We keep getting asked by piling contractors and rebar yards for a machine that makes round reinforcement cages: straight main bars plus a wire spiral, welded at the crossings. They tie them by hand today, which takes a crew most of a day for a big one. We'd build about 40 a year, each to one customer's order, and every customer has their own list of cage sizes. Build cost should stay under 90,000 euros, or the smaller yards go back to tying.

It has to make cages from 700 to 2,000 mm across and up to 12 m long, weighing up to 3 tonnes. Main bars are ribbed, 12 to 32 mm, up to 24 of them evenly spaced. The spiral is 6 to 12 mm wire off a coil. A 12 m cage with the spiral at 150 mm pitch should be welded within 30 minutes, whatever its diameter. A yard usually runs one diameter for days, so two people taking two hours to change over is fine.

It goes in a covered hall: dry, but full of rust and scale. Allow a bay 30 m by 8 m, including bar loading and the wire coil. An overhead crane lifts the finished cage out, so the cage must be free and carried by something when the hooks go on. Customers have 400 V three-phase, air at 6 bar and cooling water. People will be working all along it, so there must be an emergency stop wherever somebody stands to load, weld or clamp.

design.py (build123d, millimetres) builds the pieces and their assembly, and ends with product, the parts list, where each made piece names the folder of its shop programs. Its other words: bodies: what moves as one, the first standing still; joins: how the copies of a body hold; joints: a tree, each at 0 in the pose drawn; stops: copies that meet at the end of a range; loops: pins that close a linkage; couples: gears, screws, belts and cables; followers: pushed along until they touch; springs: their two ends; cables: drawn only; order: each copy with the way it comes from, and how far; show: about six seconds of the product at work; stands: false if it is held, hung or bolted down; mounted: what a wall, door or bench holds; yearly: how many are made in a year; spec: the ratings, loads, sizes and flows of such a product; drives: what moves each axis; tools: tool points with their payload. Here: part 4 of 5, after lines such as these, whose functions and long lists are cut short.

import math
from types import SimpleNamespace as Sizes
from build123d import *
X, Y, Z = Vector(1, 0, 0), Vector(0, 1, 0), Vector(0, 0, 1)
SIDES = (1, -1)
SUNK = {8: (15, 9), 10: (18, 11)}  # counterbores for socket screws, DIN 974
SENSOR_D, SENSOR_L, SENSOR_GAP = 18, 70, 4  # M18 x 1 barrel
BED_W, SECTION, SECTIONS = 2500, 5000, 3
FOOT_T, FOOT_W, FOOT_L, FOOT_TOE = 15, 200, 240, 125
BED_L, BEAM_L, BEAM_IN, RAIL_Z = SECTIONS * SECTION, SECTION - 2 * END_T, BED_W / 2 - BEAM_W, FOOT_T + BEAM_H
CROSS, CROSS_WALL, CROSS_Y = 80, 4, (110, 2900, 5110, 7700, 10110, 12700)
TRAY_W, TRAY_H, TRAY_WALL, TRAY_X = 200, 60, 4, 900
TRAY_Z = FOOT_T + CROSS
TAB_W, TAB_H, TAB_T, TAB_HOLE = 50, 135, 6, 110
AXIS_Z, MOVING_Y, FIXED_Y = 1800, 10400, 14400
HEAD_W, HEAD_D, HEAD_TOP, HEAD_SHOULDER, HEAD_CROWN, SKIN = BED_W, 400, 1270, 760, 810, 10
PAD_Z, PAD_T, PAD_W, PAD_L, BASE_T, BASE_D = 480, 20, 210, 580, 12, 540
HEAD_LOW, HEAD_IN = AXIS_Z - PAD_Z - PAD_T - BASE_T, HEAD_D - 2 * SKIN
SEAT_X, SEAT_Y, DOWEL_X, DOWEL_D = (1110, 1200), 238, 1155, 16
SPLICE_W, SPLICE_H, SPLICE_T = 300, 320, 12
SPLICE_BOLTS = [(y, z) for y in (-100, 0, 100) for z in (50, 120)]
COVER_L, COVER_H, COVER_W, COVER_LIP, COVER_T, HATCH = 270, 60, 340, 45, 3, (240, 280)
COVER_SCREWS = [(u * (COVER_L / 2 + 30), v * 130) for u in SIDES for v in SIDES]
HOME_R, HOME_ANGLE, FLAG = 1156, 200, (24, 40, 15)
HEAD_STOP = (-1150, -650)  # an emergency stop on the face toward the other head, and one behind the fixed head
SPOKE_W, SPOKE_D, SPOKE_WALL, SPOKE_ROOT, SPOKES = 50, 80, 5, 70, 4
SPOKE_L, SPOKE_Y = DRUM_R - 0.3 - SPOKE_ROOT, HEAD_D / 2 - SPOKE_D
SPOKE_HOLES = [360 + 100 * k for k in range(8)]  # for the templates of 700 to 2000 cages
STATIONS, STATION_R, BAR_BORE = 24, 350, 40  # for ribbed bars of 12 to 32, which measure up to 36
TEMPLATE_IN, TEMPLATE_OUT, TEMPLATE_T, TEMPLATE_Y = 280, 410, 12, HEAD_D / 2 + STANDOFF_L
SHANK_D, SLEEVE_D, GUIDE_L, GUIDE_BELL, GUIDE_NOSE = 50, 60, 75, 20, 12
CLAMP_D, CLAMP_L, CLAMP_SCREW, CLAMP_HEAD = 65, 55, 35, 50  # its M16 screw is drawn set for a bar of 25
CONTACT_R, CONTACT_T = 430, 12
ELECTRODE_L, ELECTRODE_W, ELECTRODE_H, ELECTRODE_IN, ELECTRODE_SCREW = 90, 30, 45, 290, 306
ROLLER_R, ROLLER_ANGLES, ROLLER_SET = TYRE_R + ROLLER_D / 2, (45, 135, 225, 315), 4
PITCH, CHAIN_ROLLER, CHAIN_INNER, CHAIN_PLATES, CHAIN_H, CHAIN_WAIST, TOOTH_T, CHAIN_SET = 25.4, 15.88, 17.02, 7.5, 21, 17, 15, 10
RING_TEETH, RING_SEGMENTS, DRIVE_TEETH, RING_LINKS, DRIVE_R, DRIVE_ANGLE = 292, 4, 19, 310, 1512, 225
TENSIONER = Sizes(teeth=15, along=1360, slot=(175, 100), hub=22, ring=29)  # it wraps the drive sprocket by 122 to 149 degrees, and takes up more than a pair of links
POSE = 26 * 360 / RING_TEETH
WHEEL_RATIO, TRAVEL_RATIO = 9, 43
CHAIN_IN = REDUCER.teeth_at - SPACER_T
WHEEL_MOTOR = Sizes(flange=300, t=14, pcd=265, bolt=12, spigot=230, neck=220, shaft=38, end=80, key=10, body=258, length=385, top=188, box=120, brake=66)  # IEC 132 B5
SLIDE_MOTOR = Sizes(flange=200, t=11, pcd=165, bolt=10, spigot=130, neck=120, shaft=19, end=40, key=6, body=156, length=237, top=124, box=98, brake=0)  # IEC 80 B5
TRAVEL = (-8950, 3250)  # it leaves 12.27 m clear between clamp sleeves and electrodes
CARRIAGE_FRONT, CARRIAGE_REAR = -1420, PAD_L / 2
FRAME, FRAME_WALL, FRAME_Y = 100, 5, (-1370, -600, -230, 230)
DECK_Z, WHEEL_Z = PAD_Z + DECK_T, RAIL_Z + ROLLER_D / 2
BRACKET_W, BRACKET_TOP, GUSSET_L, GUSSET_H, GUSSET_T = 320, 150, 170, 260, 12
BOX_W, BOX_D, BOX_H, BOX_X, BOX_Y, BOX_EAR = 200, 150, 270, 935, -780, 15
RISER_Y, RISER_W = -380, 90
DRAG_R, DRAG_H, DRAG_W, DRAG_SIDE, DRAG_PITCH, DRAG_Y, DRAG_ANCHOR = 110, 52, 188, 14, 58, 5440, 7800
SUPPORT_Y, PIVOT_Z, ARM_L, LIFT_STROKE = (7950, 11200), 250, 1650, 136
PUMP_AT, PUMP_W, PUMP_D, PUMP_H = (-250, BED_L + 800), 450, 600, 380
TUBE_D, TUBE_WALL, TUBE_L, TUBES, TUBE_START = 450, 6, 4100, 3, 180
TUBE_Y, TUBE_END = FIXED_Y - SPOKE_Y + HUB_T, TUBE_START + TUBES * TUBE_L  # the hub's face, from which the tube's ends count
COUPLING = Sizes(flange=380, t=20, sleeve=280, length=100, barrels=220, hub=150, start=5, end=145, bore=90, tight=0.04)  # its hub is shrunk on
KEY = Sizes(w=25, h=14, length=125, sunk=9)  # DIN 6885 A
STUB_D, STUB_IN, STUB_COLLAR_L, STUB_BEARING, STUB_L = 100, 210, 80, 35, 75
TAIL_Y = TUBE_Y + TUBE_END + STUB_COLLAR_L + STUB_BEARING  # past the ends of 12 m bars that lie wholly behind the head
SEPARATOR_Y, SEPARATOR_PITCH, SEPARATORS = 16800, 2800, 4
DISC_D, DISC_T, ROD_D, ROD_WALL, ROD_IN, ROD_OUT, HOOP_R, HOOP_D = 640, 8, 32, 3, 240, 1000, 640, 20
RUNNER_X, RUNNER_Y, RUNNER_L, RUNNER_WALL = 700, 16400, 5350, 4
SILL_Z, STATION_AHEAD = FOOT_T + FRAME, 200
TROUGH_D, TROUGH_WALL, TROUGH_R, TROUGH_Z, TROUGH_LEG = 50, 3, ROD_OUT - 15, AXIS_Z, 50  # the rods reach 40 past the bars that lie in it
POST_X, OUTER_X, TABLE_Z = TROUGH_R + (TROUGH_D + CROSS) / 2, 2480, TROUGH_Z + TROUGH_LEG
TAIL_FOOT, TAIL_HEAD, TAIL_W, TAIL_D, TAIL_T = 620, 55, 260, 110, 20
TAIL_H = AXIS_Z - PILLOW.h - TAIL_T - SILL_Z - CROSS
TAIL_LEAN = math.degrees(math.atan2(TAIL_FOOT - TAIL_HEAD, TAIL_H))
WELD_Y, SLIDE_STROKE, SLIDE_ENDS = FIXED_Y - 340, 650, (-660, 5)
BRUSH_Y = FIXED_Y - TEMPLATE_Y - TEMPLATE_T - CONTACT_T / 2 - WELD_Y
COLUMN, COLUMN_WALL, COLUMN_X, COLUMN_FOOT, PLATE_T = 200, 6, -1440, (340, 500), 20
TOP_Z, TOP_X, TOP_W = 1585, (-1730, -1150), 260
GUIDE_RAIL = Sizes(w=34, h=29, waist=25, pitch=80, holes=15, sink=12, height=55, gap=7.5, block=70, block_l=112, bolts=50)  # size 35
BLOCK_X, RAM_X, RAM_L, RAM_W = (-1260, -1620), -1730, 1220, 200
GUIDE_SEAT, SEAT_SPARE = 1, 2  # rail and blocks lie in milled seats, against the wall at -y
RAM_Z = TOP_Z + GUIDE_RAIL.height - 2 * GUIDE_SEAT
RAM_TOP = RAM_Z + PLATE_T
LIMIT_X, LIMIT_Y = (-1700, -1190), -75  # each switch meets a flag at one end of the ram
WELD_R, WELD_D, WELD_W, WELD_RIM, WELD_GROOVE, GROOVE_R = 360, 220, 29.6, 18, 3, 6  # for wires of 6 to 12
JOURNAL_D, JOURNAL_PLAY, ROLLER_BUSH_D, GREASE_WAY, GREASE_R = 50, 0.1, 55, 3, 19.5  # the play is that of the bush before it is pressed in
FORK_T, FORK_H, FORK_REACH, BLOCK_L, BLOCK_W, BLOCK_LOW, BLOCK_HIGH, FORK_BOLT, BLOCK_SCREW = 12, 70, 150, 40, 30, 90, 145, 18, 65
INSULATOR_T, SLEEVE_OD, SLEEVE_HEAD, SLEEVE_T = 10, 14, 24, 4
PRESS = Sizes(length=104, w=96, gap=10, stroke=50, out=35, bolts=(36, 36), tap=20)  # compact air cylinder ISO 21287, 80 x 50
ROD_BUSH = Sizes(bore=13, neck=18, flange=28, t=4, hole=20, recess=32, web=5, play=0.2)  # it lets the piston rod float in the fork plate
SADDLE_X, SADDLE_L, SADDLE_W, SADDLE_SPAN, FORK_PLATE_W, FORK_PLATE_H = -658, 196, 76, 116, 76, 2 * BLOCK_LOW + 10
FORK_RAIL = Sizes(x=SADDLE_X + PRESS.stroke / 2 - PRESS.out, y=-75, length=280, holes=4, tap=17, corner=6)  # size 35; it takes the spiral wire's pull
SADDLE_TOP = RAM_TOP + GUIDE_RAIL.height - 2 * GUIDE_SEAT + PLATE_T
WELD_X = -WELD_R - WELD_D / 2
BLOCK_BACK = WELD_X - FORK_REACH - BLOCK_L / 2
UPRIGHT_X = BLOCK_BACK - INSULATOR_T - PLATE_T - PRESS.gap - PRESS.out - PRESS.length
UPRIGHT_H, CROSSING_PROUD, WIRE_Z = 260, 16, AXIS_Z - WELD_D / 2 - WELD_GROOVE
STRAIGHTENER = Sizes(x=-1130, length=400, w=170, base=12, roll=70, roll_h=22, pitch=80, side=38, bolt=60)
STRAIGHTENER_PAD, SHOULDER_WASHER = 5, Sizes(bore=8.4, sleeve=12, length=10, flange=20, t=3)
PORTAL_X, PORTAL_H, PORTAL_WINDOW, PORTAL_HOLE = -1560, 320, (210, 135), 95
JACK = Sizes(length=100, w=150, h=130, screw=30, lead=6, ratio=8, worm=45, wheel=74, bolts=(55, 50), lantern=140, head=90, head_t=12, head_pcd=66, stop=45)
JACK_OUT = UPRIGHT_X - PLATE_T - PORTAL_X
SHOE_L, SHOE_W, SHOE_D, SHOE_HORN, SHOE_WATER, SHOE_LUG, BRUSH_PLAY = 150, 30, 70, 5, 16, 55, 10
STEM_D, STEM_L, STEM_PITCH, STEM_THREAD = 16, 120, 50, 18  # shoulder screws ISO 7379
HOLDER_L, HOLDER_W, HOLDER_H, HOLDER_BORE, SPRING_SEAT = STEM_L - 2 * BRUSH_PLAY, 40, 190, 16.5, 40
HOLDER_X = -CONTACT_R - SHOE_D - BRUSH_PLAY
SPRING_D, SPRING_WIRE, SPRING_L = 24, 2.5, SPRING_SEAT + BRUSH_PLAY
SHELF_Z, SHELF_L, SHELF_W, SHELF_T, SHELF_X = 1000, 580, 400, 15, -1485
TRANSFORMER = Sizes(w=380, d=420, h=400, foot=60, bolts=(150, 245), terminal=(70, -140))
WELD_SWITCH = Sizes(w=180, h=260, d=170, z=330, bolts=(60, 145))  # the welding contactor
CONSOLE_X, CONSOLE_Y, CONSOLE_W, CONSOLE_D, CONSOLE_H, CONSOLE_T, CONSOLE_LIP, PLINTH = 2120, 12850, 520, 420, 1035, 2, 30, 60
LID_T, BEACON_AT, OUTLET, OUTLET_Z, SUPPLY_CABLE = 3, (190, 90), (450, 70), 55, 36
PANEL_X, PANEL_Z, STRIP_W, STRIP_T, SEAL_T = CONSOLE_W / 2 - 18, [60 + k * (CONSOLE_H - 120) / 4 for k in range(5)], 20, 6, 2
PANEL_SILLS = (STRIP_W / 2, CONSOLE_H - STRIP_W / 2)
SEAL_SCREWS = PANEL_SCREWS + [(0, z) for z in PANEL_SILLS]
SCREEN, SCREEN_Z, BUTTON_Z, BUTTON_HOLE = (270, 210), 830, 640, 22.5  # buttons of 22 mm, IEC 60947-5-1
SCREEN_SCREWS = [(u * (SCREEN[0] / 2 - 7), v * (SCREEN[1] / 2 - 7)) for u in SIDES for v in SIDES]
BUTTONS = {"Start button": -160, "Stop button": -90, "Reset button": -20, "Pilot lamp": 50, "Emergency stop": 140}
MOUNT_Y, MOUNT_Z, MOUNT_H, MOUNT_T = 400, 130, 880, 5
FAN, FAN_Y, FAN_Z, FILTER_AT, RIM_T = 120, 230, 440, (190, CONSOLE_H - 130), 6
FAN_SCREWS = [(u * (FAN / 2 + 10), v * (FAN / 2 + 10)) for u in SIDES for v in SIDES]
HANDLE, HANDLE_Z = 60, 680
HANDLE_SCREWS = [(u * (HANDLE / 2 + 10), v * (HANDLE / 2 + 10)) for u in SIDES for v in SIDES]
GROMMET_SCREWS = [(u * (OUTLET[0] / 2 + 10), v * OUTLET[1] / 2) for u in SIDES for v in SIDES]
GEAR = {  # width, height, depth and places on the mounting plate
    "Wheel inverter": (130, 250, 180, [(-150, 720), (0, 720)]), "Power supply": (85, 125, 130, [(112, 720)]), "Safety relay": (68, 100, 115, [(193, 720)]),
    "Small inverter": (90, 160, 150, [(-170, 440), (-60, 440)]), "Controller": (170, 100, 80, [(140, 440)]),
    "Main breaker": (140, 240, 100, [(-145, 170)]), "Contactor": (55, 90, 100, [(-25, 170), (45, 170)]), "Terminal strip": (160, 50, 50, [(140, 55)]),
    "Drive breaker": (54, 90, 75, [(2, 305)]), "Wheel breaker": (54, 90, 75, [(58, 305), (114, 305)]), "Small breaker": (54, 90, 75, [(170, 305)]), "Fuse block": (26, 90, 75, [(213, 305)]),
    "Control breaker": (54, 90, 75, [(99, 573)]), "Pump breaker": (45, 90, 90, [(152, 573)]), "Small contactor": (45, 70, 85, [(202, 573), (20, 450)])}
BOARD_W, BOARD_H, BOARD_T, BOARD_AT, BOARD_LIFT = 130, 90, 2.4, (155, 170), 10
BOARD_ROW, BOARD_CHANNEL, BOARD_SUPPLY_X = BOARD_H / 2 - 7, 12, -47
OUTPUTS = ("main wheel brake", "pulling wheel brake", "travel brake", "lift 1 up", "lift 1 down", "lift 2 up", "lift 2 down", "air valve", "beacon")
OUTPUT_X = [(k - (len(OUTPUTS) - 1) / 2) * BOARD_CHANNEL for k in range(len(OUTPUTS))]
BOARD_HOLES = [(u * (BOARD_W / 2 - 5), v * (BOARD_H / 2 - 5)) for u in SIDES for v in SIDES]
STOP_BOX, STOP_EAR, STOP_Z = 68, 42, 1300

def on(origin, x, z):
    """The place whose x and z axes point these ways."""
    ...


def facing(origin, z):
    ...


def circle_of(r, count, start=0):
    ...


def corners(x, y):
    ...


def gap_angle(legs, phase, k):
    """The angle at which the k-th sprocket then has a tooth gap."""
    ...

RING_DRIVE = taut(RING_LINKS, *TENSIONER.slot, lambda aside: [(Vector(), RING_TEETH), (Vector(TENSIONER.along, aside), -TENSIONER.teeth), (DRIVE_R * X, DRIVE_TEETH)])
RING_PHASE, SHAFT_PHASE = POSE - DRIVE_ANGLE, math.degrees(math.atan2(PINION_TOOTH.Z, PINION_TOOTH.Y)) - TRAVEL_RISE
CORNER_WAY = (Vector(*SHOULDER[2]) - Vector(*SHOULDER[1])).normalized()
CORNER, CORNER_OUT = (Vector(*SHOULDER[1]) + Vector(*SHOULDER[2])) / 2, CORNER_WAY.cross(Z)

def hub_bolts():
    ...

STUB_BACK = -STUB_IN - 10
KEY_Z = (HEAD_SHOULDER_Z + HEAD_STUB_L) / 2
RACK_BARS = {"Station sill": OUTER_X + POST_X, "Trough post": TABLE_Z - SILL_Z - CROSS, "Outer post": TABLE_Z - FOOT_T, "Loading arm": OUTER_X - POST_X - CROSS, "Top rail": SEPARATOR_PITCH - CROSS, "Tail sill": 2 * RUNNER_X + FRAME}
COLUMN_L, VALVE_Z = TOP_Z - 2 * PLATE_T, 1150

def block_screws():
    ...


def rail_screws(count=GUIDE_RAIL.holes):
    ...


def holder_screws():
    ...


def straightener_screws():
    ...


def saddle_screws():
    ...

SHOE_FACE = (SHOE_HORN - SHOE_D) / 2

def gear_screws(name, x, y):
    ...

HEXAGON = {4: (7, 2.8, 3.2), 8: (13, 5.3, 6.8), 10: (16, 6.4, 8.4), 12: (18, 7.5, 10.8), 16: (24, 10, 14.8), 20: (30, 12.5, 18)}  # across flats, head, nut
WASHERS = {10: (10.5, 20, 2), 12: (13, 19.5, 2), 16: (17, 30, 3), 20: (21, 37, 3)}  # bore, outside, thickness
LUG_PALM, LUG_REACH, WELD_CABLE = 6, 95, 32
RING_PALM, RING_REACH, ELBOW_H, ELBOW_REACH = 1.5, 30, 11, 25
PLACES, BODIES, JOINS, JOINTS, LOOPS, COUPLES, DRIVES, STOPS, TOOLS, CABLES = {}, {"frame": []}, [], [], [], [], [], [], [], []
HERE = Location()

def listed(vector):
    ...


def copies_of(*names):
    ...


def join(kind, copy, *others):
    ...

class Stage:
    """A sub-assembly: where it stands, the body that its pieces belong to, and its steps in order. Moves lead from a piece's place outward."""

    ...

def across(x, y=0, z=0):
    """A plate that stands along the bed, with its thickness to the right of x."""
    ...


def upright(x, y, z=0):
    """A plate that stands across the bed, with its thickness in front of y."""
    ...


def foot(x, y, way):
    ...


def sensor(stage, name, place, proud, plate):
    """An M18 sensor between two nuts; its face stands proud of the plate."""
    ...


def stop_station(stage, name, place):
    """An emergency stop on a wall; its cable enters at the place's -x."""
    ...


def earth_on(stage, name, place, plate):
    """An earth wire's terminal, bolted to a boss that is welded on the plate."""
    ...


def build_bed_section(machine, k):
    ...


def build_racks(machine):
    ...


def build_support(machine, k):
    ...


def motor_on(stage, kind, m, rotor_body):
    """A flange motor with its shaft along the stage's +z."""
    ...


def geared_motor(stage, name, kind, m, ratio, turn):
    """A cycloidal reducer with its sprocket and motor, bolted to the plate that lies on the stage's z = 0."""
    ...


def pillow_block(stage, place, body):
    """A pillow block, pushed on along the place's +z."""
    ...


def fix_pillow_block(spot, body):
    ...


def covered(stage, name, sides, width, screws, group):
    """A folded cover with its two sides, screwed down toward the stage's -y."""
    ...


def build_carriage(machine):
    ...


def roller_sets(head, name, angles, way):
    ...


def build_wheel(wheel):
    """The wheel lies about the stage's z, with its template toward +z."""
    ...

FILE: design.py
def build_template(wheel, main):
    plate, stations = wheel.aside(Pos(0, 0, TEMPLATE_Y)), [Rot(0, 0, (k + 0.5) * 360 / STATIONS) for k in range(STATIONS)]
    template, face = plate.put("Template"), TEMPLATE_T + CONTACT_T
    if main:
        plate.several("Guide tube", [s * Pos(STATION_R, 0, face + GUIDE_NOSE - GUIDE_L) for s in stations], -60 * Z, weld=[template])
        plate.put("Contact ring", Pos(0, 0, TEMPLATE_T), 50 * Z)
        plate.several("Electrode", [s * on((ELECTRODE_IN + ELECTRODE_H / 2, 0, face), Z, X) for s in stations], 50 * Z)
        plate.screws("Screw M12x45", -Z, circle_of(ELECTRODE_SCREW, STATIONS, 180 / STATIONS))
    else:
        plate.several("Clamp sleeve", [s * Pos(STATION_R, 0, TEMPLATE_T) for s in stations], 50 * Z, weld=[template])
        for s in stations:
            plate.within(s).screws("Bolt M16x45", X, [(STATION_R + CLAMP_HEAD, 0, TEMPLATE_T + CLAMP_SCREW)])
        TOOLS.append({"on": template, "at": listed(plate.at(0, 0, 0)), "payload_kg": 1500})
    seats = circle_of(SPOKE_HOLES[0], SPOKES)
    wheel.several("Stand-off", [Pos(x, y, HEAD_D / 2) for x, y in seats], 100 * Z)
    wheel.take(f"{wheel.body} template", plate, 200 * Z)
    wheel.screws("Lock washer", -Z, [(x, y, SPOKE_Y) for x, y in seats])
    wheel.screws("Bolt M12x140", -Z, [(x, y, SPOKE_Y - WASHERS[12][2]) for x, y in seats])


def tensioner_on(run, name):
    """An idler sprocket on a bolt that two nuts clamp in the drive face's slot. The stage lies in the chain's plane, with z outward."""
    spot, body, washer, nut = run.within(Pos(RING_DRIVE[1].centre)), f"{name} tensioner", WASHERS[20][2], HEXAGON[20][2]
    stud, side = spot.aside(), TENSIONER.hub / 2
    sprocket, _ = stud.step([stud.add("Tensioner sprocket", Rot(0, 0, gap_angle(RING_DRIVE, RING_PHASE, 1)), body), stud.add("Tensioner ring")])
    stud.screws("Bolt M20x80", -Z, [(0, 0, -side)])
    for piece, z in (("Washer M20", side), ("Nut M20", side + washer), ("Washer M20", side + washer + nut)):
        stud.put(piece, Pos(0, 0, z), 80 * Z)
    spot.take(body, stud, -60 * Z, 1500 * Vector(*[spot.way(axis).Z for axis in (X, Y, Z)]))
    for piece, z in (("Washer M20", CHAIN_IN), ("Nut M20", CHAIN_IN + washer)):
        spot.put(piece, Pos(0, 0, z), 40 * Z)
    spot.joint("hinge", body, (0, 0, 0), -Z)
    return sprocket

def build_head(stage, name, way):
    """A head over the stage's origin; way is 1 where its template faces +y."""
    head, main, slant = stage.within(on((0, 0, AXIS_Z), way * X, Z)), way < 0, lambda angle: X.rotate(Axis.Y, -angle)
    lower, floor = head.aside(), -HEAD_LOW - BASE_T
    base = lower.put("Housing base", Pos(0, 0, floor))
    faces = [lower.put("Drive face", upright(0, SKIN - HEAD_D / 2), 100 * Z, weld=[base]), lower.put("Lower face", upright(0, HEAD_D / 2), 100 * Z, weld=[base])]
    for s in SIDES:
        wall = lower.put("Lower wall", on((s * (HEAD_W / 2 - SKIN), 0, 0), s * Y, s * X), 50 * s * X, weld=[base, *faces])
        lower.put("Splice plate", on((s * HEAD_W / 2, 0, 0), s * Y, s * X), 50 * s * X, weld=[wall])
    head.take(f"{name} lower housing", lower, 300 * Z)
    for dowel in head.several("Dowel", [Pos(s * DOWEL_X, -s * SEAT_Y, floor + BASE_T - 30) for s in SIDES], 50 * Z):
        join("press", dowel, base)
    head.screws("Bolt M20x35", Z, [(*p, -HEAD_LOW) for x in SEAT_X for p in corners(x, SEAT_Y)])
    stop_station(head, name, on((HEAD_STOP[0], HEAD_D / 2, HEAD_STOP[1]), X, Y))
    if main:  # for whoever steers bars in from behind
        stop_station(head, f"{name} rear", upright(HEAD_STOP[0], -HEAD_D / 2, HEAD_STOP[1]))
    drive, run = head.within(on(slant(DRIVE_ANGLE) * DRIVE_R - HEAD_D / 2 * Y, slant(DRIVE_ANGLE - 60), Y)), head.within(on((0, CHAIN_IN - HEAD_D / 2, 0), slant(DRIVE_ANGLE), -Y))
    small, motor = geared_motor(drive, name, "Wheel", WHEEL_MOTOR, WHEEL_RATIO, -60 - gap_angle(RING_DRIVE, RING_PHASE, 2))
    tensioner = tensioner_on(run, name)
    roller_sets(head, name, ROLLER_ANGLES[2:], Z)
    reach = CHAIN_IN - TOOTH_T / 2 - FLAG[2] - SENSOR_GAP
    LEADS[f"{name} home"] = sensor(head, "Proximity switch", facing(slant(HOME_ANGLE) * HOME_R + (reach - HEAD_D / 2) * Y, Y), reach - SKIN, SKIN)

    spin = on((0, 0, 0), slant(way * POSE), Y)
    wheel = head.aside(spin, name)
    ring = build_wheel(wheel)
    head.take(name, wheel, 2500 * Z)
    chain, = run.step([run.add("Wheel chain")], in_place="wound")  # laid round open and shut with its joining link

    upper, walls = head.aside(), [on((0, 0, 0), s * X, -s * Y) for s in SIDES]
    face = upper.put("Upper face", upright(0, SKIN - HEAD_D / 2))
    shoulders = [upper.put("Shoulder wall", walls[0], 100 * Y, weld=[face])]
    shoulders.append(upper.put("Shoulder wall", walls[1], -100 * X, weld=[face, *shoulders]))
    upper.put("Upper face", upright(0, HEAD_D / 2), 100 * Y, weld=shoulders)
    roller_sets(upper, name, ROLLER_ANGLES[:2], -Z)
    head.take(f"{name} upper housing", upper, 1400 * Z)
    for s, wall, hand in zip(SIDES, walls, ("right", "left")):
        head.screws("Bolt M10x25", s * X, [(s * (HEAD_W / 2 + SPLICE_T), y, z) for y, z in SPLICE_BOLTS])
        covered(head.within(wall * on(CORNER, CORNER_WAY, -Z)), "Corner cover", ("Cover end", "Cover end"), COVER_W, COVER_SCREWS, f"{name} {hand} cover")
    build_template(head.within(spin, name), main)
    stage.joint("hinge", name, AXIS_Z * Z, Y)
    COUPLES.extend({"follows": f"{name} sprocket", "drive": name, "between": [small, segment], "belt": chain} for segment in ring)
    COUPLES.append({"follows": f"{name} tensioner", "drive": f"{name} sprocket", "between": [tensioner, small], "belt": chain, "crossed": True})
    DRIVES.append({"joint": name, "by": motor, "rated": 4280, "peak": 6400, "speed": 63, "brake": True})


def build_feed_rack(machine):
    rack, runners = machine.aside(), {}
    stations = [SEPARATOR_Y + k * SEPARATOR_PITCH - STATION_AHEAD for k in range(SEPARATORS)]
    runner = lambda s, k: on((s * RUNNER_X, RUNNER_Y + k * RUNNER_L, FOOT_T + FRAME / 2), Y, Z)
    runners[1] = [rack.put("Runner", runner(1, 0))]
    runners[1].append(rack.put("Runner", runner(1, 1), 100 * Y, weld=runners[1]))
    under = lambda y: int((y - RUNNER_Y) // RUNNER_L)
    sills = {y: rack.put("Station sill", Pos(-POST_X - CROSS / 2, y, SILL_Z + CROSS / 2), 100 * Z, weld=[runners[1][under(y)]]) for y in stations}
    sills[TAIL_Y] = rack.put("Tail sill", Pos(-RACK_BARS["Tail sill"] / 2, TAIL_Y, SILL_Z + CROSS / 2), 100 * Z, weld=runners[1][1:])
    runners[-1] = []
    for k in (0, 1):
        runners[-1].append(rack.put("Runner", runner(-1, k), -100 * Z, weld=[*runners[-1], *[sill for y, sill in sills.items() if under(y) == k]]))
    for s in SIDES:
        for y in sills:
            rack.put("Foot", foot(s * (RUNNER_X - FRAME / 2), y - FOOT_L / 2, s), -50 * Z, weld=[runners[s][under(y)]])
    outer, troughs = [], {}
    for y in stations:
        posts = rack.several("Trough post", [on((s * POST_X, y, SILL_Z + CROSS), Z, X) for s in SIDES], 100 * Z, weld=[sills[y]])
        troughs[y] = rack.put("Trough", upright(0, y, TROUGH_Z), 100 * Y, weld=posts)
        outer.append(rack.put("Outer post", on((OUTER_X, y, FOOT_T), Z, X), 100 * X, weld=[sills[y]]))
        rack.put("Foot", foot(OUTER_X - FRAME / 2, y - FOOT_L / 2, 1), -50 * Z, weld=outer[-1:])
        rack.put("Loading arm", Pos(POST_X + CROSS / 2, y, TABLE_Z - CROSS / 2), 100 * Z, weld=[posts[0], outer[-1]])
        if len(outer) > 1:
            rack.put("Top rail", on((OUTER_X, y - CROSS / 2, TABLE_Z - CROSS / 2), -Y, Z), 100 * Z, weld=outer[-2:])
    legs = rack.several("Tail leg", [on((s * TAIL_FOOT, TAIL_Y, SILL_Z + CROSS), Z.rotate(Axis.Y, -s * TAIL_LEAN), -s * Y) for s in SIDES], 100 * Z, weld=[sills[TAIL_Y]])
    rack.put("Tail plate", Pos(0, TAIL_Y, SILL_Z + CROSS + TAIL_H), 100 * Z, weld=legs)
    for y, trough in troughs.items():
        join("press", trough, *rack.several("Tube plug", [Pos(s * TROUGH_R, y, TABLE_Z) for s in SIDES], 40 * Z))
    machine.take("feed rack", rack, 300 * Y)
    for k, y in enumerate(stations):
        stop_station(machine, f"rack {k}", on((OUTER_X, y + CROSS / 2, STOP_Z), X, Y))


def stub_in(rotor, name, place, tube):
    """A stub that is welded through two discs in the tube's end; the place's z points out of the tube."""
    end = rotor.within(place)
    discs = [end.put("Tube disc", Pos(0, 0, z), (50 - z) * Z, weld=[tube]) for z in (-STUB_IN, -DISC_T)]
    return end, end.put(name, HERE, (50 - STUB_BACK) * Z, weld=discs)


def build_rotor(machine):
    """The centre tube with its separators. It hangs between a pillow block and a barrel coupling, so its sag doesn't bend the wheel's spokes."""
    axis = machine.within(on((0, TUBE_Y, AXIS_Z), X.rotate(Axis.Y, -POSE), Y), "main wheel")
    rotor, tubes, seam = axis.aside(), [], []
    for k in range(TUBES):
        start, end = TUBE_START + k * TUBE_L, TUBE_START + (k + 1) * TUBE_L
        tubes.append(rotor.put("Centre tube", on((0, 0, start), Z, X), *([50 * Z] if k else []), weld=seam))
        for j, z in enumerate(SEPARATOR_Y - TUBE_Y + j * SEPARATOR_PITCH for j in range(SEPARATORS)):
            if start < z < end:
                star = rotor.aside(Pos(0, 0, z))
                disc = star.put("Separator disc")
                rods = star.several("Separator rod", [Rot(0, 0, i * 360 / STATIONS) * Pos(ROD_IN, 0, -ROD_D / 2) for i in range(STATIONS)], -50 * Z, weld=[disc])
                star.put("Separator hoop", Pos(0, 0, -ROD_D - HOOP_D / 2), -50 * Z, weld=rods)
                rotor.take(f"separator {j + 1}", star, (end - z + 100) * Z)
                join("weld", disc, tubes[-1])
        if k < TUBES - 1:
            seam = [tubes[-1], rotor.put("Tube disc", Pos(0, 0, end - DISC_T / 2), 50 * Z, weld=tubes[-1:])]
    stub_in(rotor, "Tail stub", Pos(0, 0, TUBE_END), tubes[-1])
    head, shaft = stub_in(rotor, "Head stub", on(TUBE_START * Z, -X, -Z), tubes[0])
    head.put("Parallel key", on((0, COUPLING.bore / 2 - KEY.sunk, KEY_Z), Z, Y), 30 * Y)
    _, hub = rotor.step([rotor.add("Coupling sleeve"), rotor.add("Coupling hub")], -TUBE_START * Z)
    join("press", hub, shaft)
    machine.take("rotor", rotor, 20 * Y, 500 * Z, 400 * Y, 1500 * Z)
    axis.screws("Bolt M16x35", Z, [(*p, COUPLING.t) for p in hub_bolts()])
    spot, parts = pillow_block(machine, on((0, TAIL_Y, AXIS_Z), -X, Y), "main wheel")
    machine.step(parts, 120 * Y)
    fix_pillow_block(spot, "main wheel")


def lug_on(stage, place):
    spot = stage.within(place)
    spot.put("Cable lug", HERE, 50 * Z)
    spot.screws("Bolt M12x25", Z, [(0, 0, LUG_PALM)])
    return spot.at(LUG_REACH, 0, WELD_CABLE / 2 + 2), spot.way(X)


def elbow_on(stage, name, place):
    spot = stage.within(place)
    spot.put("Hose elbow", HERE, 20 * Z)
    LEADS[name] = spot.at(ELBOW_REACH, 0, ELBOW_H), spot.way(X)


def build_welding_unit(machine):
    stand = machine.aside(Pos(0, WELD_Y, 0))
    base = stand.put("Column foot", Pos(COLUMN_X, 0, 0))
    column = stand.put("Column", on((COLUMN_X, 0, PLATE_T), Z, -Y), 100 * Z, weld=[base])
    top = stand.put("Column top", Pos(0, 0, TOP_Z - PLATE_T), 100 * Z, weld=[column])
    portal = stand.put("Portal", across(PORTAL_X, 0, TOP_Z), 100 * Z, weld=[top])
    stand.several("Gusset", [upright(PORTAL_X + PLATE_T, s * (TOP_W - GUSSET_T) / 2 + GUSSET_T / 2, TOP_Z) for s in SIDES], 100 * Z, weld=[top, portal])
    earth_on(stand, "column", on((COLUMN_X - 60, -COLUMN / 2, 200), -Z, -Y), column)
    table = stand.within(Pos(SHELF_X, (COLUMN + SHELF_L) / 2, SHELF_Z))
    shelf = table.put("Shelf", Pos(0, 0, -SHELF_T), 100 * Y, weld=[column])
    stand.put("Shelf knee", on((COLUMN_X + GUSSET_T / 2, COLUMN / 2, SHELF_Z - SHELF_T), Y, -X), 100 * Y, weld=[column, shelf])
    table.put("Transformer", HERE, 700 * Y)
    table.screws("Bolt M16x25", Z, [(*p, 10) for p in corners(*TRANSFORMER.bolts)])
    LEADS["secondary"] = [lug_on(table, Pos(s * TRANSFORMER.terminal[0], TRANSFORMER.terminal[1], TRANSFORMER.h + 30) * Rot(0, 0, 150)) for s in SIDES]
    stop_station(stand, "column", on((COLUMN_X, -COLUMN / 2, STOP_Z), Z, -Y))
    wall = stand.within(on((COLUMN_X, -COLUMN / 2, VALVE_Z), Z, -Y))
    wall.put("Air valve", HERE, 50 * Z)
    wall.screws("Screw M5x8", Z, [(0, s * STOP_EAR, 3) for s in SIDES])
    wall = stand.within(on((COLUMN_X, COLUMN / 2, WELD_SWITCH.z), X, Y))
    wall.put("Welding contactor", HERE, 400 * Z)
    wall.screws("Screw M8x12", Z, [(*p, 4) for p in corners(*WELD_SWITCH.bolts)])
    sensing = RAM_Z - FLAG[2] - SENSOR_GAP
    for k, x in enumerate(LIMIT_X):
        LEADS[f"slide limit {k}"] = sensor(stand, "Proximity switch", Pos(x, LIMIT_Y, sensing), sensing - TOP_Z, PLATE_T)

    ram, middle = stand.aside(body="ram"), RAM_X + RAM_L / 2
    bed = ram.put("Ram", Pos(RAM_X, 0, RAM_Z + PLATE_T / 2))
    posts = {UPRIGHT_X - PLATE_T: ram.put("Upright", across(UPRIGHT_X - PLATE_T, 0, AXIS_Z), 100 * Z, weld=[bed]),
             RAM_X + PLATE_T: ram.put("Wire post", across(RAM_X + PLATE_T, 0, WIRE_Z), 100 * Z, weld=[bed])}
    ram.several("Limit flag", [Pos(middle + s * (RAM_L - FLAG[0]) / 2, LIMIT_Y, RAM_Z - FLAG[2]) for s in SIDES], -50 * Z, weld=[bed])
    tab = Vector(RAM_X + RAM_L - TAB_T, 3 + TAB_W / 2 - RAM_W / 2, RAM_TOP)
    ram.put("Sensor tab", across(*tab), 100 * Z, weld=[bed])
    for x, post in posts.items():
        join("glue", ram.put("Eyelet", facing((x, 0, WIRE_Z), -X), -40 * X), post)
    ram.put("Straightener pad", Pos(STRAIGHTENER.x, 0, RAM_TOP), 50 * Z)
    rolls = ram.within(Pos(STRAIGHTENER.x, 0, RAM_TOP + STRAIGHTENER_PAD))
    rolls.put("Wire straightener", HERE, 80 * Z)
    rolls.screws("Shoulder washer", Z, [(*p, STRAIGHTENER.base) for p in straightener_screws()])
    rolls.screws("Screw M8x30", Z, [(*p, STRAIGHTENER.base + SHOULDER_WASHER.t) for p in straightener_screws()])
    guide = lambda x: on((x, 0, RAM_Z + GUIDE_SEAT), X, -Z)
    rail = ram.put("Guide rail", guide(middle), -50 * Z)
    ram.screws("Screw M8x30", -Z, [(middle + x, 0, RAM_Z + GUIDE_SEAT - GUIDE_RAIL.h + GUIDE_RAIL.sink) for x in rail_screws()])
    for x in BLOCK_X:
        ram.put("Guide block", guide(x), (RAM_X - x - GUIDE_RAIL.block_l) * X, body="frame")
    stand.take("ram", ram, 1300 * X)
    stand.screws("Screw M8x30", -Z, [(*p, TOP_Z - PLATE_T) for p in block_screws()])

    ram, fork = stand.within(body="ram"), stand.within(Pos(0, 0, AXIS_Z), "fork")
    track = ram.within(Pos(0, FORK_RAIL.y, RAM_TOP - GUIDE_SEAT))
    track.step([track.add("Fork rail", Pos(FORK_RAIL.x, 0, 0)), *[track.add("Fork rail block", Pos(SADDLE_X + s * SADDLE_SPAN / 2, 0, 0), "fork") for s in SIDES]], 300 * Z)
    ram.screws("Screw M8x25", -Z, [(FORK_RAIL.x + x, FORK_RAIL.y, RAM_Z + SUNK[8][1]) for x in rail_screws(FORK_RAIL.holes)])
    carrier, back = stand.aside(body="fork"), BLOCK_BACK - INSULATOR_T - PLATE_T
    saddle = carrier.put("Fork saddle", on((SADDLE_X, FORK_RAIL.y, SADDLE_TOP), X, -Z))
    carrier.put("Fork plate", across(back, 0, AXIS_Z), 100 * Z, weld=[saddle])
    stand.take("fork carrier", carrier, 300 * Z)
    fork.screws("Screw M8x30", Z, [(SADDLE_X + x, FORK_RAIL.y + y, SADDLE_TOP - AXIS_Z) for x, y in saddle_screws()])
    cylinder = stand.step([ram.add("Press body", across(UPRIGHT_X, 0, AXIS_Z)), fork.add("Press slide", across(UPRIGHT_X + PRESS.out))], 300 * Z)
    ram.screws("Screw M10x25", -X, [(UPRIGHT_X - PLATE_T + SUNK[10][1], y, AXIS_Z + z) for y, z in corners(*PRESS.bolts)])
    flange = back + ROD_BUSH.web + ROD_BUSH.play + ROD_BUSH.t
    fork.put("Rod bush", across(back), 50 * X)
    fork.put("Lock washer", across(flange), 50 * X)
    fork.screws("Bolt M12x25", X, [(flange + WASHERS[12][2], 0, 0)])
    fork.put("Insulator", across(BLOCK_BACK - INSULATOR_T), 50 * X)
    fork.put("Fork block", on((BLOCK_BACK + BLOCK_L / 2, 0, -BLOCK_LOW), Z, X), 50 * X)
    fork.several("Insulating bush", [across(BLOCK_BACK + BLOCK_L, 0, s * BLOCK_SCREW) for s in SIDES], 60 * X)
    fork.screws("Washer M10", X, [(BLOCK_BACK + BLOCK_L + SLEEVE_T, 0, s * BLOCK_SCREW) for s in SIDES])
    fork.screws("Screw M10x70", X, [(BLOCK_BACK + BLOCK_L + SLEEVE_T + WASHERS[10][2], 0, s * BLOCK_SCREW) for s in SIDES])
    head, side = fork.aside(upright(WELD_X, 0)), BLOCK_W / 2 + FORK_T
    pin = head.put("Roller pin")
    wheel = head.aside(Pos(0, 0, -WELD_W / 2), "welding roller")
    rim = wheel.put("Welding roller")
    join("press", wheel.put("Roller bush", HERE, 50 * Z), rim)
    head.take("welding roller", wheel, 60 * Z)
    for s, z in zip(SIDES, (BLOCK_W / 2, -side)):
        join("press", head.put("Fork cheek", Pos(0, 0, z), 30 * s * Z), pin)
        head.screws("Grease nipple", s * Z, [(0, -GREASE_R, s * side)])
    fork.take("roller head", head, 250 * X)
    fork.screws("Bolt M10x65", -Y, [(WELD_X - FORK_REACH, -side, s * FORK_BOLT) for s in SIDES])
    fork.screws("Nut M10", Y, [(WELD_X - FORK_REACH, side, s * FORK_BOLT) for s in SIDES])
    for s, end, way in zip(SIDES, ("out", "in"), (-X, Z)):
        elbow_on(fork, f"roller {end}", on((WELD_X, s * side, 0), way, s * Y))
    LEADS["fork"] = lug_on(fork, Pos(BLOCK_BACK + BLOCK_L / 2, 0, BLOCK_HIGH) * Rot(0, 0, 180))

    holder = ram.put("Brush holder", on((HOLDER_X - HOLDER_L / 2, BRUSH_Y, RAM_TOP), Z, X), 100 * Y)
    ram.screws("Bolt M10x45", -Z, [(x, BRUSH_Y, RAM_Z) for x in holder_screws()])
    brush, stems = stand.within(on((-CONTACT_R, BRUSH_Y, AXIS_Z), Z, -X), "brush"), [(s * STEM_PITCH / 2, 0, SHOE_D) for s in SIDES]
    springs = brush.several("Brush spring", [Pos(p) for p in stems], -60 * Z)
    shoe = brush.put("Contact shoe", Pos(-SHOE_L / 2, 0, -SHOE_FACE), -50 * Z)
    stem, _ = brush.several("Shoulder screw", [Pos(p) for p in stems], (STEM_L + STEM_THREAD + 10) * Z)
    LEADS["brush"] = lug_on(brush, on((SHOE_L / 2, 0, SHOE_LUG), Z, X))
    for s, end in zip(SIDES, ("in", "out")):
        elbow_on(brush, f"shoe {end}", on((s * SHOE_L / 2, 0, SHOE_WATER), Z - s * Y, s * X))
    LEADS["crossing"] = sensor(ram, "Crossing sensor", facing(tab + (TAB_T + CROSSING_PROUD, 0, TAB_HOLE), X), CROSSING_PROUD, TAB_T)

    jack = stand.within(on((PORTAL_X, 0, AXIS_Z), -Y, -X))
    worm_place = on((JACK.worm, 0, JACK.length / 2), -X, Y)
    housing, worm, nut, screw = jack.step([jack.add("Jack housing"), jack.add("Jack worm", worm_place, "slide rotor"), jack.add("Jack nut", Pos(0, 0, JACK.length / 2), "jack nut"),
                                     jack.add("Jack screw", Pos(0, 0, -JACK_OUT), "ram")], 800 * Z)
    jack.screws("Bolt M10x30", -Z, [(*p, -PLATE_T) for p in corners(*JACK.bolts)], -50 * Z, 400 * Y)
    head_screws = [(UPRIGHT_X - PLATE_T - JACK.head_t, y, AXIS_Z + z) for y, z in circle_of(JACK.head_pcd / 2, 4, 45)]
    ram.screws("Screw M8x30", -X, head_screws[:2], 400 * Z)
    ram.screws("Screw M8x30", -X, head_screws[2:], -50 * Z, -600 * Y)
    motor = motor_on(jack.within(worm_place * on((0, 0, JACK.lantern), -X, -Z)), "Slide", SLIDE_MOTOR, "slide rotor")
    machine.take("welding unit", stand, -1500 * X)

    stand.joint("slide", "ram", (BLOCK_X[0], 0, RAM_Z), X, "welding slide", range=list(SLIDE_ENDS))
    jack.joint("hinge", "jack nut", (0, 0, JACK.length / 2), Z)
    ram.joint("slide", "fork", (UPRIGHT_X, 0, AXIS_Z), X, "roller pressure", range=[-PRESS.out, PRESS.stroke - PRESS.out])
    ram.joint("slide", "brush", (HOLDER_X, BRUSH_Y, AXIS_Z), X, range=[-BRUSH_PLAY, BRUSH_PLAY])
    fork.joint("hinge", "welding roller", (WELD_X, 0, 0), Y)
    COUPLES.append({"follows": "jack nut", "drive": "welding slide", "ratio": 360 / JACK.lead, "between": [nut, screw], "unit": True})
    COUPLES.append({"follows": "slide rotor", "drive": "jack nut", "ratio": JACK.ratio, "between": [worm, nut], "unit": True})
    DRIVES.append({"joint": "welding slide", "by": motor, "rated": 8000, "peak": 12000, "speed": 17.5})
    DRIVES.append({"joint": "roller pressure", "by": cylinder, "rated": 2500, "peak": 3000, "speed": 100})  # 5 and 6 bar
    STOPS.extend({"joint": "welding slide", "at": at, "between": [screw, housing]} for at in SLIDE_ENDS)
    STOPS.extend({"joint": "roller pressure", "at": at, "between": cylinder} for at in (-PRESS.out, PRESS.stroke - PRESS.out))
    STOPS.extend([{"joint": "brush", "at": -BRUSH_PLAY, "between": [shoe, holder]}, {"joint": "brush", "at": BRUSH_PLAY, "between": [stem, holder]}])
    return [{"copy": spring, "from": ["brush", listed(brush.at(p))], "to": ["ram", listed(brush.at(Vector(p) + SPRING_L * Z))]} for spring, p in zip(springs, stems)]


def panel_units(stage, units, t):
    for name, at in units:
        stage.put(name, Pos(*at), 60 * Z)
        stage.put("Panel nut", Pos(*at, -t - 4), -50 * Z)
        LEADS[name] = stage.at(*at, -45)


def rimmed_unit(stage, name, screws):
    """A unit whose rim is screwed to the console's sheet, with nuts behind."""
    stage.put(name, HERE, 60 * Z)
    stage.screws("Screw M4x12", Z, [(*p, RIM_T) for p in screws])
    stage.screws("Nut M4", -Z, [(*p, -CONSOLE_T) for p in screws])


def build_console(machine):
    desk, floor = machine.aside(Pos(CONSOLE_X, CONSOLE_Y, 0)), PLINTH + LID_T
    shell = desk.put("Console shell", Pos(0, 0, floor))
    desk.several("Tapped strip", [upright(s * PANEL_X, CONSOLE_T + STRIP_T, floor) for s in SIDES], 1000 * Z, weld=[shell])
    mounting = desk.put("Mounting plate", upright(0, MOUNT_Y, floor + MOUNT_Z), 1000 * Z, weld=[shell])
    lid = desk.put("Console floor", Pos(0, 0, PLINTH), -50 * Z, weld=[shell])
    roof = desk.put("Console top", Pos(0, 0, floor + CONSOLE_H), 50 * Z, weld=[shell])
    for z, end in zip(PANEL_SILLS, (lid, roof)):
        desk.put("Panel sill", upright(0, CONSOLE_T + STRIP_T, floor + z), -50 * Y, weld=[shell, end])
    desk.several("Plinth", [Pos((PLINTH - CONSOLE_W) / 2, y, PLINTH / 2) for y in (PLINTH, CONSOLE_D - PLINTH)], -50 * Z, weld=[lid])
    plate = desk.within(upright(0, MOUNT_Y - MOUNT_T, floor + MOUNT_Z))
    earth_on(plate, "console", Pos(-10, 50), mounting)
    for name, (_, _, depth, places) in GEAR.items():
        plate.several(name, [Pos(*at) for at in places], 500 * Z)
        plate.screws("Screw M5x8", Z, [(*p, 3) for at in places for p in gear_screws(name, *at)])
        LEADS.update({f"{name} {k + 1}": plate.at(*at, depth) for k, at in enumerate(places)})
    board = plate.within(Pos(*BOARD_AT, BOARD_LIFT))
    board.screws("Board spacer", Z, [(*p, -BOARD_LIFT) for p in BOARD_HOLES])
    board.put("Relay board", HERE, 500 * Z)
    board.screws("Screw M3x6", Z, [(*p, BOARD_T) for p in BOARD_HOLES])
    for name, x, s in (("board supply", BOARD_SUPPLY_X, 1), ("board inputs", 0, 1), *[(name, x, -1) for name, x in zip(OUTPUTS, OUTPUT_X)]):
        LEADS[name] = board.at(x, s * (BOARD_ROW + 5), BOARD_T + 3), board.way(s * Y)
    fan = desk.within(across(CONSOLE_W / 2, FAN_Y, floor + FAN_Z))
    rimmed_unit(fan, "Filter fan", FAN_SCREWS)
    LEADS["Filter fan"] = fan.at(-FAN / 2, FAN / 3, -30)
    rimmed_unit(desk.within(across(CONSOLE_W / 2, FILTER_AT[0], floor + FILTER_AT[1])), "Outlet filter", FAN_SCREWS)
    handle = desk.within(across(CONSOLE_W / 2, FAN_Y, floor + HANDLE_Z))
    rimmed_unit(handle, "Breaker handle", HANDLE_SCREWS)
    LEADS["Breaker handle"] = handle.at(-HANDLE / 2, 0, -20)
    rimmed_unit(desk.within(on((0, CONSOLE_D, floor + OUTLET_Z), X, Y)), "Cable grommet", GROMMET_SCREWS)
    panel_units(desk.within(Pos(0, 0, floor + CONSOLE_H + LID_T)), [("Beacon", BEACON_AT)], LID_T)
    panel = desk.aside(upright(0, -CONSOLE_T - SEAL_T, floor))
    earth_on(panel, "panel", on((0, CONSOLE_H / 2, -CONSOLE_T), -Y, -Z), panel.put("Console panel", Pos(0, 0, -CONSOLE_T)))
    join("glue", panel.put("Panel seal", Pos(0, 0, -CONSOLE_T - SEAL_T), -50 * Z), *copies_of("Console panel"))
    rimmed_unit(panel.within(Pos(0, SCREEN_Z, 0)), "Touch screen", SCREEN_SCREWS)
    panel_units(panel, [(name, (x, BUTTON_Z)) for name, x in BUTTONS.items()], CONSOLE_T)
    LEADS["Touch screen"] = panel.at(0, SCREEN_Z, -40)
    desk.take("panel", panel, -100 * Y)
    desk.screws("Screw M5x12", -Y, [(x, -CONSOLE_T - SEAL_T, floor + z) for x, z in SEAL_SCREWS])
    machine.take("console", desk, 600 * X)


LEADS, MACHINE = {}, Stage(HERE, "frame", [])
MACHINE.joint("slide", "carriage", (0, MOVING_Y, RAIL_Z), Y, "travel", range=list(TRAVEL))
for section in range(SECTIONS):
    build_bed_section(MACHINE, section)
build_racks(MACHINE)
for support in range(len(SUPPORT_Y)):
    build_support(MACHINE, support)
DRAG_Z = TRAY_Z + TRAY_WALL + DRAG_H / 2 + DRAG_R
MACHINE.put("Drag chain", across(TRAY_X, DRAG_Y, DRAG_Z), 300 * Z, body="drag chain")
MACHINE.joint("slide", "drag chain", (TRAY_X, DRAG_Y, DRAG_Z), Y, range=[end / 2 for end in TRAVEL], lifts_off=True)  # its ends are fixed to tray and carriage; only the bend lies loose
COUPLES.append({"follows": "drag chain", "drive": "travel", "ratio": 0.5, "cable": True})  # its own upper run moves it
build_head(MACHINE.within(Pos(0, FIXED_Y, 0)), "main wheel", -1)
build_carriage(MACHINE)
build_feed_rack(MACHINE)
build_rotor(MACHINE)
BRUSH_SPRINGS = build_welding_unit(MACHINE)
MACHINE.put("Pump unit", Pos(*PUMP_AT), 300 * Z, -1500 * X)
build_console(MACHINE)


# ---------------------------------------------------------------- cables and hoses

LANES, TERMINALS = [], {}
OUTLET_AT = Vector(CONSOLE_X - OUTLET[0] / 2 + 22, CONSOLE_Y + CONSOLE_D, PLINTH + LID_T + OUTLET_Z)
GREY, AIR, EARTH = "grey rubber", "blue plastic", "green plastic"


def cable(d, *route, finish="black rubber"):
    """Straight runs between corners, bent at three diameters; a body's name, or a wider radius, holds for the corners after it."""
    body, radius, points, radii = "frame", 0, [], []
    for item in route:
        if isinstance(item, str):
            body = item
        elif isinstance(item, int):
            radius = item
        else:
            points.append((body, Vector(item)))
            radii.append(max(3.05 * d, 20, radius))
    ways = [(b - a).normalized() for (_, a), (_, b) in zip(points, points[1:])]
    through = [(*points[0], ways[0])]
    for (body, corner), radius, u, v in zip(points[1:], radii[1:], ways, ways[1:]):
        back = radius * math.tan(math.radians(u.get_angle(v)) / 2)
        through += [(body, corner - u * back, u), (body, corner + v * back, v)] if back > 1 else [(body, corner, v)]
    through.append((*points[-1], ways[-1]))
    CABLES.append({"d": d, "finish": finish, "through": [[body, [round(c, 1) for c in p], listed(way)] for body, p, way in through]})


def into(lead, run):
    """The last two corners of a cable that enters a lead squarely."""
    end, way = LEADS[lead] if isinstance(lead, str) else lead
    return end + way * run, end


def terminal(unit):
    """The corners from the next free terminal of a unit in the console; the board's terminals open toward its edge."""
    if isinstance(LEADS[unit], tuple):
        return into(unit, 30)[::-1]
    width, height = GEAR.get(unit[:-2], (18, 0))[:2]
    TERMINALS[unit] = TERMINALS.get(unit, -1) + 1
    row, k = divmod(TERMINALS[unit], width // 18)
    return [LEADS[unit] + Vector(16 * (-1) ** k * ((k + 1) // 2), 0, 0.25 * height - 10 * row)]


def jumper(d, a, b, finish=GREY):
    a, b, y = terminal(a), terminal(b), CONSOLE_Y + 140
    cable(d, *a, (a[-1].X, y, a[-1].Z), (b[-1].X, y, b[-1].Z), *b[::-1], finish=finish)


def out_of_console(d, unit):
    """The corners from a unit to the next lane of the outlet, and that lane's offset."""
    (start,), offset, y = terminal(unit), sum(LANES) + d / 2, CONSOLE_Y + 90
    LANES.append(d + 2)
    return [start, (start.X, y, start.Z), (OUTLET_AT.X + offset, y, OUTLET_AT.Z)], offset


def on_floor(d, unit, x):
    """The corners from a unit in the console, along the floor behind the bed, as far as x."""
    corners_in, offset = out_of_console(d, unit)
    lane, y = OUTLET_AT.X + offset, BED_L + 60 + offset
    return [*corners_in, (lane, OUTLET_AT.Y + 80, OUTLET_AT.Z), (lane, OUTLET_AT.Y + 400, d / 2), (lane, y, d / 2), (x, y, d / 2)]


def below(point, z):
    return point.X, point.Y, z


def wire_carriage():
    low, high, riser, entry, over = DRAG_Z - DRAG_R, DRAG_Z + DRAG_R, MOVING_Y + RISER_Y, DECK_Z + 130, RAIL_Z + 15
    trailing = ((14, "Wheel inverter 1"), (8, "Wheel inverter 1"), (6, "Terminal strip 1"), (12, "Small inverter 1"), (8, "Small inverter 1"), (6, "Terminal strip 1"),
                (5, "Controller 1"), (8, "Safety relay 1"), (8, "Terminal strip 1"))  # power, encoder and brake of each motor; home switch, emergency stop, earth
    for k, (d, unit) in enumerate(trailing):
        x, z = TRAY_X + 14 * (len(trailing) // 2 - k), TRAY_Z + TRAY_WALL + d / 2 + 0.5
        floor = on_floor(d, unit, x)
        cable(d, *floor, (x, floor[-1][1], over), (x, BED_L - 60, over), (x, BED_L - 260, z), (x, DRAG_ANCHOR + 80, z), (x, DRAG_ANCHOR, low),
              "drag chain", DRAG_R - 1, (x, DRAG_Y - DRAG_R, low), (x, DRAG_Y - DRAG_R, high), "carriage", 0, (x, riser, high), (x, riser, entry), (x, MOVING_Y + BOX_Y + BOX_D / 2, entry),
              finish=EARTH if k == len(trailing) - 1 else "black rubber")
    side, y, earth = BOX_X - BOX_W / 2, MOVING_Y + BOX_Y, LEADS["carriage earth"][0]
    cable(8, "carriage", earth, (side, earth.Y, earth.Z), finish=EARTH)
    for k, (d, lead, run) in enumerate(((12, "travel rotor power", 80), (6, "travel rotor brake", 50), (8, "travel rotor encoder", 80))):
        above, end = into(lead, run)
        cable(d, "carriage", (side, y - 20 - 20 * k, DECK_Z + 180), (side - 100, y - 20 - 20 * k, DECK_Z + 180), (side - 100, above.Y, above.Z), above, end)
    for k, (d, lead) in enumerate(((8, "rotor encoder"), (6, "rotor brake"), (14, "rotor power"), (5, "home"), (8, "stop"))):
        above, end = into(f"pulling wheel {lead}", 70)
        z, lane, x = DECK_Z + d / 2 + 0.5, y + 190 + 20 * k, -TRAY_X + 80 - 20 * k
        rise = [*([(x, above.Y, z)] if abs(above.Y - lane) > 100 else []), (x, above.Y, above.Z)]
        if lead == "stop":  # under the housing, to its rear face
            rise = [(x, MOVING_Y + CARRIAGE_REAR + 10, z), (x, MOVING_Y + CARRIAGE_REAR + 10, z + 150), below(above, above.Z - 200)]
        cable(d, "carriage", (side, y + 5 + 15 * k, DECK_Z + 30), (side - 140 + 20 * k, y + 5 + 15 * k, DECK_Z + 30), (side - 140 + 20 * k, lane, z), (x, lane, z), *rise, above, end)

def wire_bed():
    for k, (d, unit, lead) in enumerate(((5, "Controller 1", "main wheel home"), (14, "Wheel inverter 2", "main wheel rotor power"), (8, "Wheel inverter 2", "main wheel rotor encoder"), (6, "Terminal strip 1", "main wheel rotor brake"))):
        floor, (above, end) = on_floor(d, unit, BED_W / 2 + 40 + 20 * k), into(lead, 70)
        cable(d, *floor, (floor[-1][0], above.Y, above.Z), above, end)
    x, end = BED_W / 2 + 120, LEADS["main wheel stop"][0]
    cable(8, *on_floor(8, "Safety relay 1", x), (x, end.Y, 4), (x, end.Y, end.Z), end)
    x, start, end = BED_W / 2 + 40, end + 15 * Z, LEADS["main wheel rear stop"][0] + 15 * Z  # from there past the housing to its rear face
    cable(8, start, (x, start.Y, start.Z), (x, end.Y, end.Z), end)
    x, boxes = OUTER_X - 70, [LEADS[f"rack {k} stop"][0] for k in range(SEPARATORS)]
    route = on_floor(8, "Safety relay 1", x)
    for end in boxes:  # from one emergency stop of the feed rack to the next
        cable(8, *route, (x, end.Y, 4), (x, end.Y, end.Z - 15), end - 15 * Z)
        route = [end + 15 * Z, (x - 15, end.Y, end.Z + 15), (x - 15, end.Y, 100), (x, end.Y + 150, 4)]
    for k in (0, 1):
        floor, (behind, end) = on_floor(5, "Controller 1", -TRAY_X - 40 + 10 * k), into(f"limit {k}", 31 + 10 * k)
        x, y, z = *floor[-1][:2], TRAY_Z + TRAY_WALL + 3
        cable(5, *floor, (x, y, RAIL_Z + 10), (x, BED_L - 60, RAIL_Z + 10), (x, BED_L - 160, z), below(behind, z), behind, end)
    for k, lift in enumerate(("lift 2", "lift 1")):
        for j, port in enumerate(LEADS[lift]):
            x, y, z, high = -TRAY_X - 5 + 22 * (3 - 2 * k - j), port.Y + 500 + 300 * j, TRAY_Z + TRAY_WALL + 10, PIVOT_Z + 50 * j
            start = Vector(PUMP_AT[0] + (105, 12, -12, -105)[2 * k + j], PUMP_AT[1] - PUMP_D / 3 - 55, PUMP_H + 40)
            cable(20, start, start - 150 * Y, (x, BED_L + 150, RAIL_Z + 40), (x, BED_L - 60, RAIL_Z + 40), (x, BED_L - 330, z), (x, y + 300, z), (x, y, high), (0, y, high), f"barrel {lift[-1]}", below(port, high), port)
        x, end, high = TRAY_W / 2 - TRAY_X - 22 + 8 * k, LEADS[f"{lift} position"], PIVOT_Z - 50
        floor = on_floor(5, "Controller 1", x)
        cable(5, *floor, (x, floor[-1][1], RAIL_Z + 10), (x, BED_L - 60, RAIL_Z + 10), (x, BED_L - 160, z), (x, end.Y + 600, z), (x, end.Y + 400, high), (end.X, end.Y + 400, high), f"barrel {lift[-1]}", below(end, high), end)


def wire_welding_unit():
    back, front = WELD_Y + (COLUMN + SHELF_L) / 2 + TRANSFORMER.d / 4 + 85, WELD_Y - COLUMN / 2 - 25
    thyristors, y, low, high = SHELF_Z + TRANSFORMER.h + 55, WELD_Y + (COLUMN + WELD_SWITCH.d) / 2, WELD_SWITCH.z - WELD_SWITCH.h / 2, WELD_SWITCH.z + WELD_SWITCH.h / 2
    for d, unit, x in ((32, "Main breaker 1", COLUMN_X - 50), (8, "Safety relay 1", COLUMN_X + 50)):  # the welding contactor's supply; its coil and mirror contact
        cable(d, *on_floor(d, unit, x), (x, y + 400, d / 2), (x, y + 200, PLATE_T + 20), (x, y, PLATE_T + 20), (x, y, low))
    x = COLUMN_X - 50
    cable(32, (x, y, high), (x, y, high + 140), (x, back + 160, high + 140), (x, back + 160, thyristors), (x, back, thyristors))
    x = SHELF_X - 80
    cable(8, *on_floor(8, "Safety relay 1", x), (x, back + 160, 4), (x, back + 160, thyristors), (x, back, thyristors))  # firing
    for k in (0, 1):
        x, end = COLUMN_X - 280 - 10 * k, LEADS[f"slide limit {k}"][0]
        z, lane = end.Z - 50 - 10 * k, front - 15
        cable(5, *on_floor(5, "Controller 1", x), (x, lane, 2.5), (x, lane, z), *[(end.X, lane, z)] * k, below(end, z), end)
    for k, (d, unit, z) in enumerate(((6, "Terminal strip 1", VALVE_Z), (8, "Safety relay 1", STOP_Z))):
        x = COLUMN_X - COLUMN_FOOT[0] / 2 - 10 - 12 * k
        cable(d, *on_floor(d, unit, x), (x, front, d / 2), (x, front, z), (COLUMN_X - STOP_EAR + 9, front, z))
    behind, end = into("crossing", 25)
    x, loop = COLUMN_X - 220, AXIS_Z + 350
    cable(5, *on_floor(5, "Controller 1", x), (x, front - 50, 2.5), (x, front - 50, loop), (x + 400, front - 40, loop + 500), "ram", below(behind, loop), behind, end)
    for k, (d, lead) in enumerate(((10, "slide rotor power"), (8, "slide rotor encoder"))):
        x = COLUMN_X - 360 - 15 * k
        end = LEADS[lead][0]
        cable(d, *on_floor(d, "Small inverter 2", x), (x, WELD_Y + 150, d / 2), (x, WELD_Y + 150, end.Z), (x, end.Y, end.Z), end)
    for k, (lead, body) in enumerate((("fork", "fork"), ("brush", "brush"))):
        (near, start), (above, end) = into(LEADS["secondary"][k], 100), into(lead, 100)
        cable(WELD_CABLE, start, near, below(near, loop), (COLUMN_X + 50 - 40 * k, end.Y, loop + 450 + 100 * k), body, below(above, loop + 50), above, end)
    for k, port in enumerate((UPRIGHT_X + 8, UPRIGHT_X + PRESS.length - 14)):
        x, y, z = COLUMN_X + 120 + 12 * k, front - 10 * k + 5, VALVE_Z + 8 - 16 * k
        cable(8, (COLUMN_X + STOP_EAR - 9, y, z), (x, y, z), (x, front - 25, VALVE_Z + 150), (x, front - 25, loop), (x + 200, front - 20, loop + 450), "ram", (port, WELD_Y - 90, loop), (port, WELD_Y - 90, AXIS_Z), (port, WELD_Y - PRESS.w / 2, AXIS_Z), finish=AIR)
    cable(10, (COLUMN_X, front, VALVE_Z - 17.5), (COLUMN_X, front, PLATE_T + 40), (COLUMN_X - 250, front - 30, 5), (COLUMN_X - 700, front - 30, 5), finish=AIR)  # works air
    x = COLUMN_X - COLUMN_FOOT[0] / 2 - 34
    under, end = into("column earth", 80)
    cable(8, *on_floor(8, "Terminal strip 1", x), (x, end.Y, 4), (x, end.Y, under.Z), under, end, finish=EARTH)


def pipe_cooling():
    """One way for the water: transformer, first welding cable, the roller's pin, shoe, second welding cable, drain."""
    first, second, fork, brush = [end - way * 25 + Z * (WELD_CABLE / 2 + 2) for end, way in (*LEADS["secondary"], LEADS["fork"], LEADS["brush"])]
    side, y, top = SHELF_X - TRANSFORMER.w / 2, WELD_Y + (COLUMN + SHELF_L) / 2, SHELF_Z + TRANSFORMER.h
    cable(16, (side, y, SHELF_Z + 80), (side - 200, y, SHELF_Z + 80), (side - 200, y, 8), (side - 500, y, 8), finish=AIR)
    cable(10, (SHELF_X + 150, y - 40, top), (SHELF_X + 150, y - 40, top + 130), below(first, top + 130), first, finish=AIR)
    start, high = LEADS["roller in"][0], fork.Z + 60
    cable(10, "fork", start, below(start, high), below(fork, high), fork, finish=AIR)
    (behind, start), (near, end) = into("roller out", 80), into("shoe in", 34)
    cable(10, "fork", start, behind, below(behind, high - 60), "brush", below(near, high - 60), near, end, finish=AIR)
    near, start = into("shoe out", 36)
    cable(10, "brush", start, near, below(near, brush.Z + 50), brush + 50 * Z, brush, finish=AIR)
    cable(10, second, below(second, top + 110), (side - 60, y - 200, top + 110), (side - 60, y - 200, 5), (side - 500, y - 200, 5), finish=AIR)


def wire_console():
    for d, unit, end, x in ((8, "Terminal strip 1", Vector(PUMP_AT[0] + 120, PUMP_AT[1] - PUMP_D / 3, PUMP_H + 60), PUMP_AT[0] + 330), (12, "Small contactor 1", Vector(PUMP_AT[0] + 95, PUMP_AT[1] + PUMP_D / 5, PUMP_H + 200), PUMP_AT[0] + 350)):
        cable(d, *on_floor(d, unit, x), (x, end.Y, d / 2), (x, end.Y, end.Z), end)
    cable(SUPPLY_CABLE, *on_floor(SUPPLY_CABLE, "Main breaker 1", OUTER_X + 300))  # to the works' supply
    cable(12, *on_floor(12, "Terminal strip 1", OUTER_X + 300), finish=EARTH)
    end = LEADS["bed earth"][0]
    cable(8, *on_floor(8, "Terminal strip 1", end.X), below(end, 4), end, finish=EARTH)
    end = LEADS["console earth"][0]
    cable(8, end, (LEADS["Terminal strip 1"].X - GEAR["Terminal strip"][0] / 2, end.Y, end.Z), finish=EARTH)
    jumper(6, "Terminal strip 1", "panel earth", EARTH)
    jumper(10, "Main breaker 1", "Breaker handle", "black plastic")  # the handle's flexible shaft
    for d, *units in ((16, "Main breaker 1", "Drive breaker 1"), (14, "Drive breaker 1", "Contactor 1", "Contactor 2"), (10, "Contactor 2", "Pump breaker 1", "Small contactor 1"),
                      (14, "Contactor 2", "Wheel breaker 1", "Wheel inverter 1"), (14, "Contactor 2", "Wheel breaker 2", "Wheel inverter 2"),
                      (10, "Contactor 2", "Small breaker 1", "Small inverter 1"), (10, "Small breaker 1", "Small inverter 2"),
                      (10, "Main breaker 1", "Control breaker 1"), (8, "Control breaker 1", "Power supply 1", "Fuse block 1"), (6, "Fuse block 1", "Small contactor 2", "board supply")):
        for a, b in zip(units, units[1:]):
            jumper(d, a, b)
    inverters = ("Wheel inverter 1", "Wheel inverter 2", "Small inverter 1", "Small inverter 2")
    for unit in ("Controller 1", "Safety relay 1", "Filter fan"):
        jumper(5, "Fuse block 1", unit)
    for unit in ("Emergency stop", "Reset button", "Contactor 1", "Contactor 2", "Small contactor 2", "Controller 1", *inverters):
        jumper(5, "Safety relay 1", unit)
    for unit in ("Touch screen", "Start button", "Stop button", "Pilot lamp", "Small contactor 1", "board inputs", *inverters):
        jumper(5, "Controller 1", unit)
    for output in OUTPUTS[:-1]:
        start = LEADS[output][0]
        cable(5, start, below(start, LEADS["Terminal strip 1"].Z + GEAR["Terminal strip"][1] / 2), finish=GREY)
    (corner, end), top = into("beacon", 25), LEADS["Beacon"]
    cable(5, top, below(top, corner.Z), corner, end, finish=GREY)


wire_carriage()
wire_bed()
wire_welding_unit()
pipe_cooling()
wire_console()


# ---------------------------------------------------------------- product

S235, S355, C45 = "mild steel S235", "structural steel S355", "steel C45"
DARK, YELLOW, LIGHT, BLACKED, ZINC, MOTOR = "#363f47 paint", "#e8a00e paint", "#8f9492 paint", "blackened steel", "zinc steel", "#3b4853 paint"
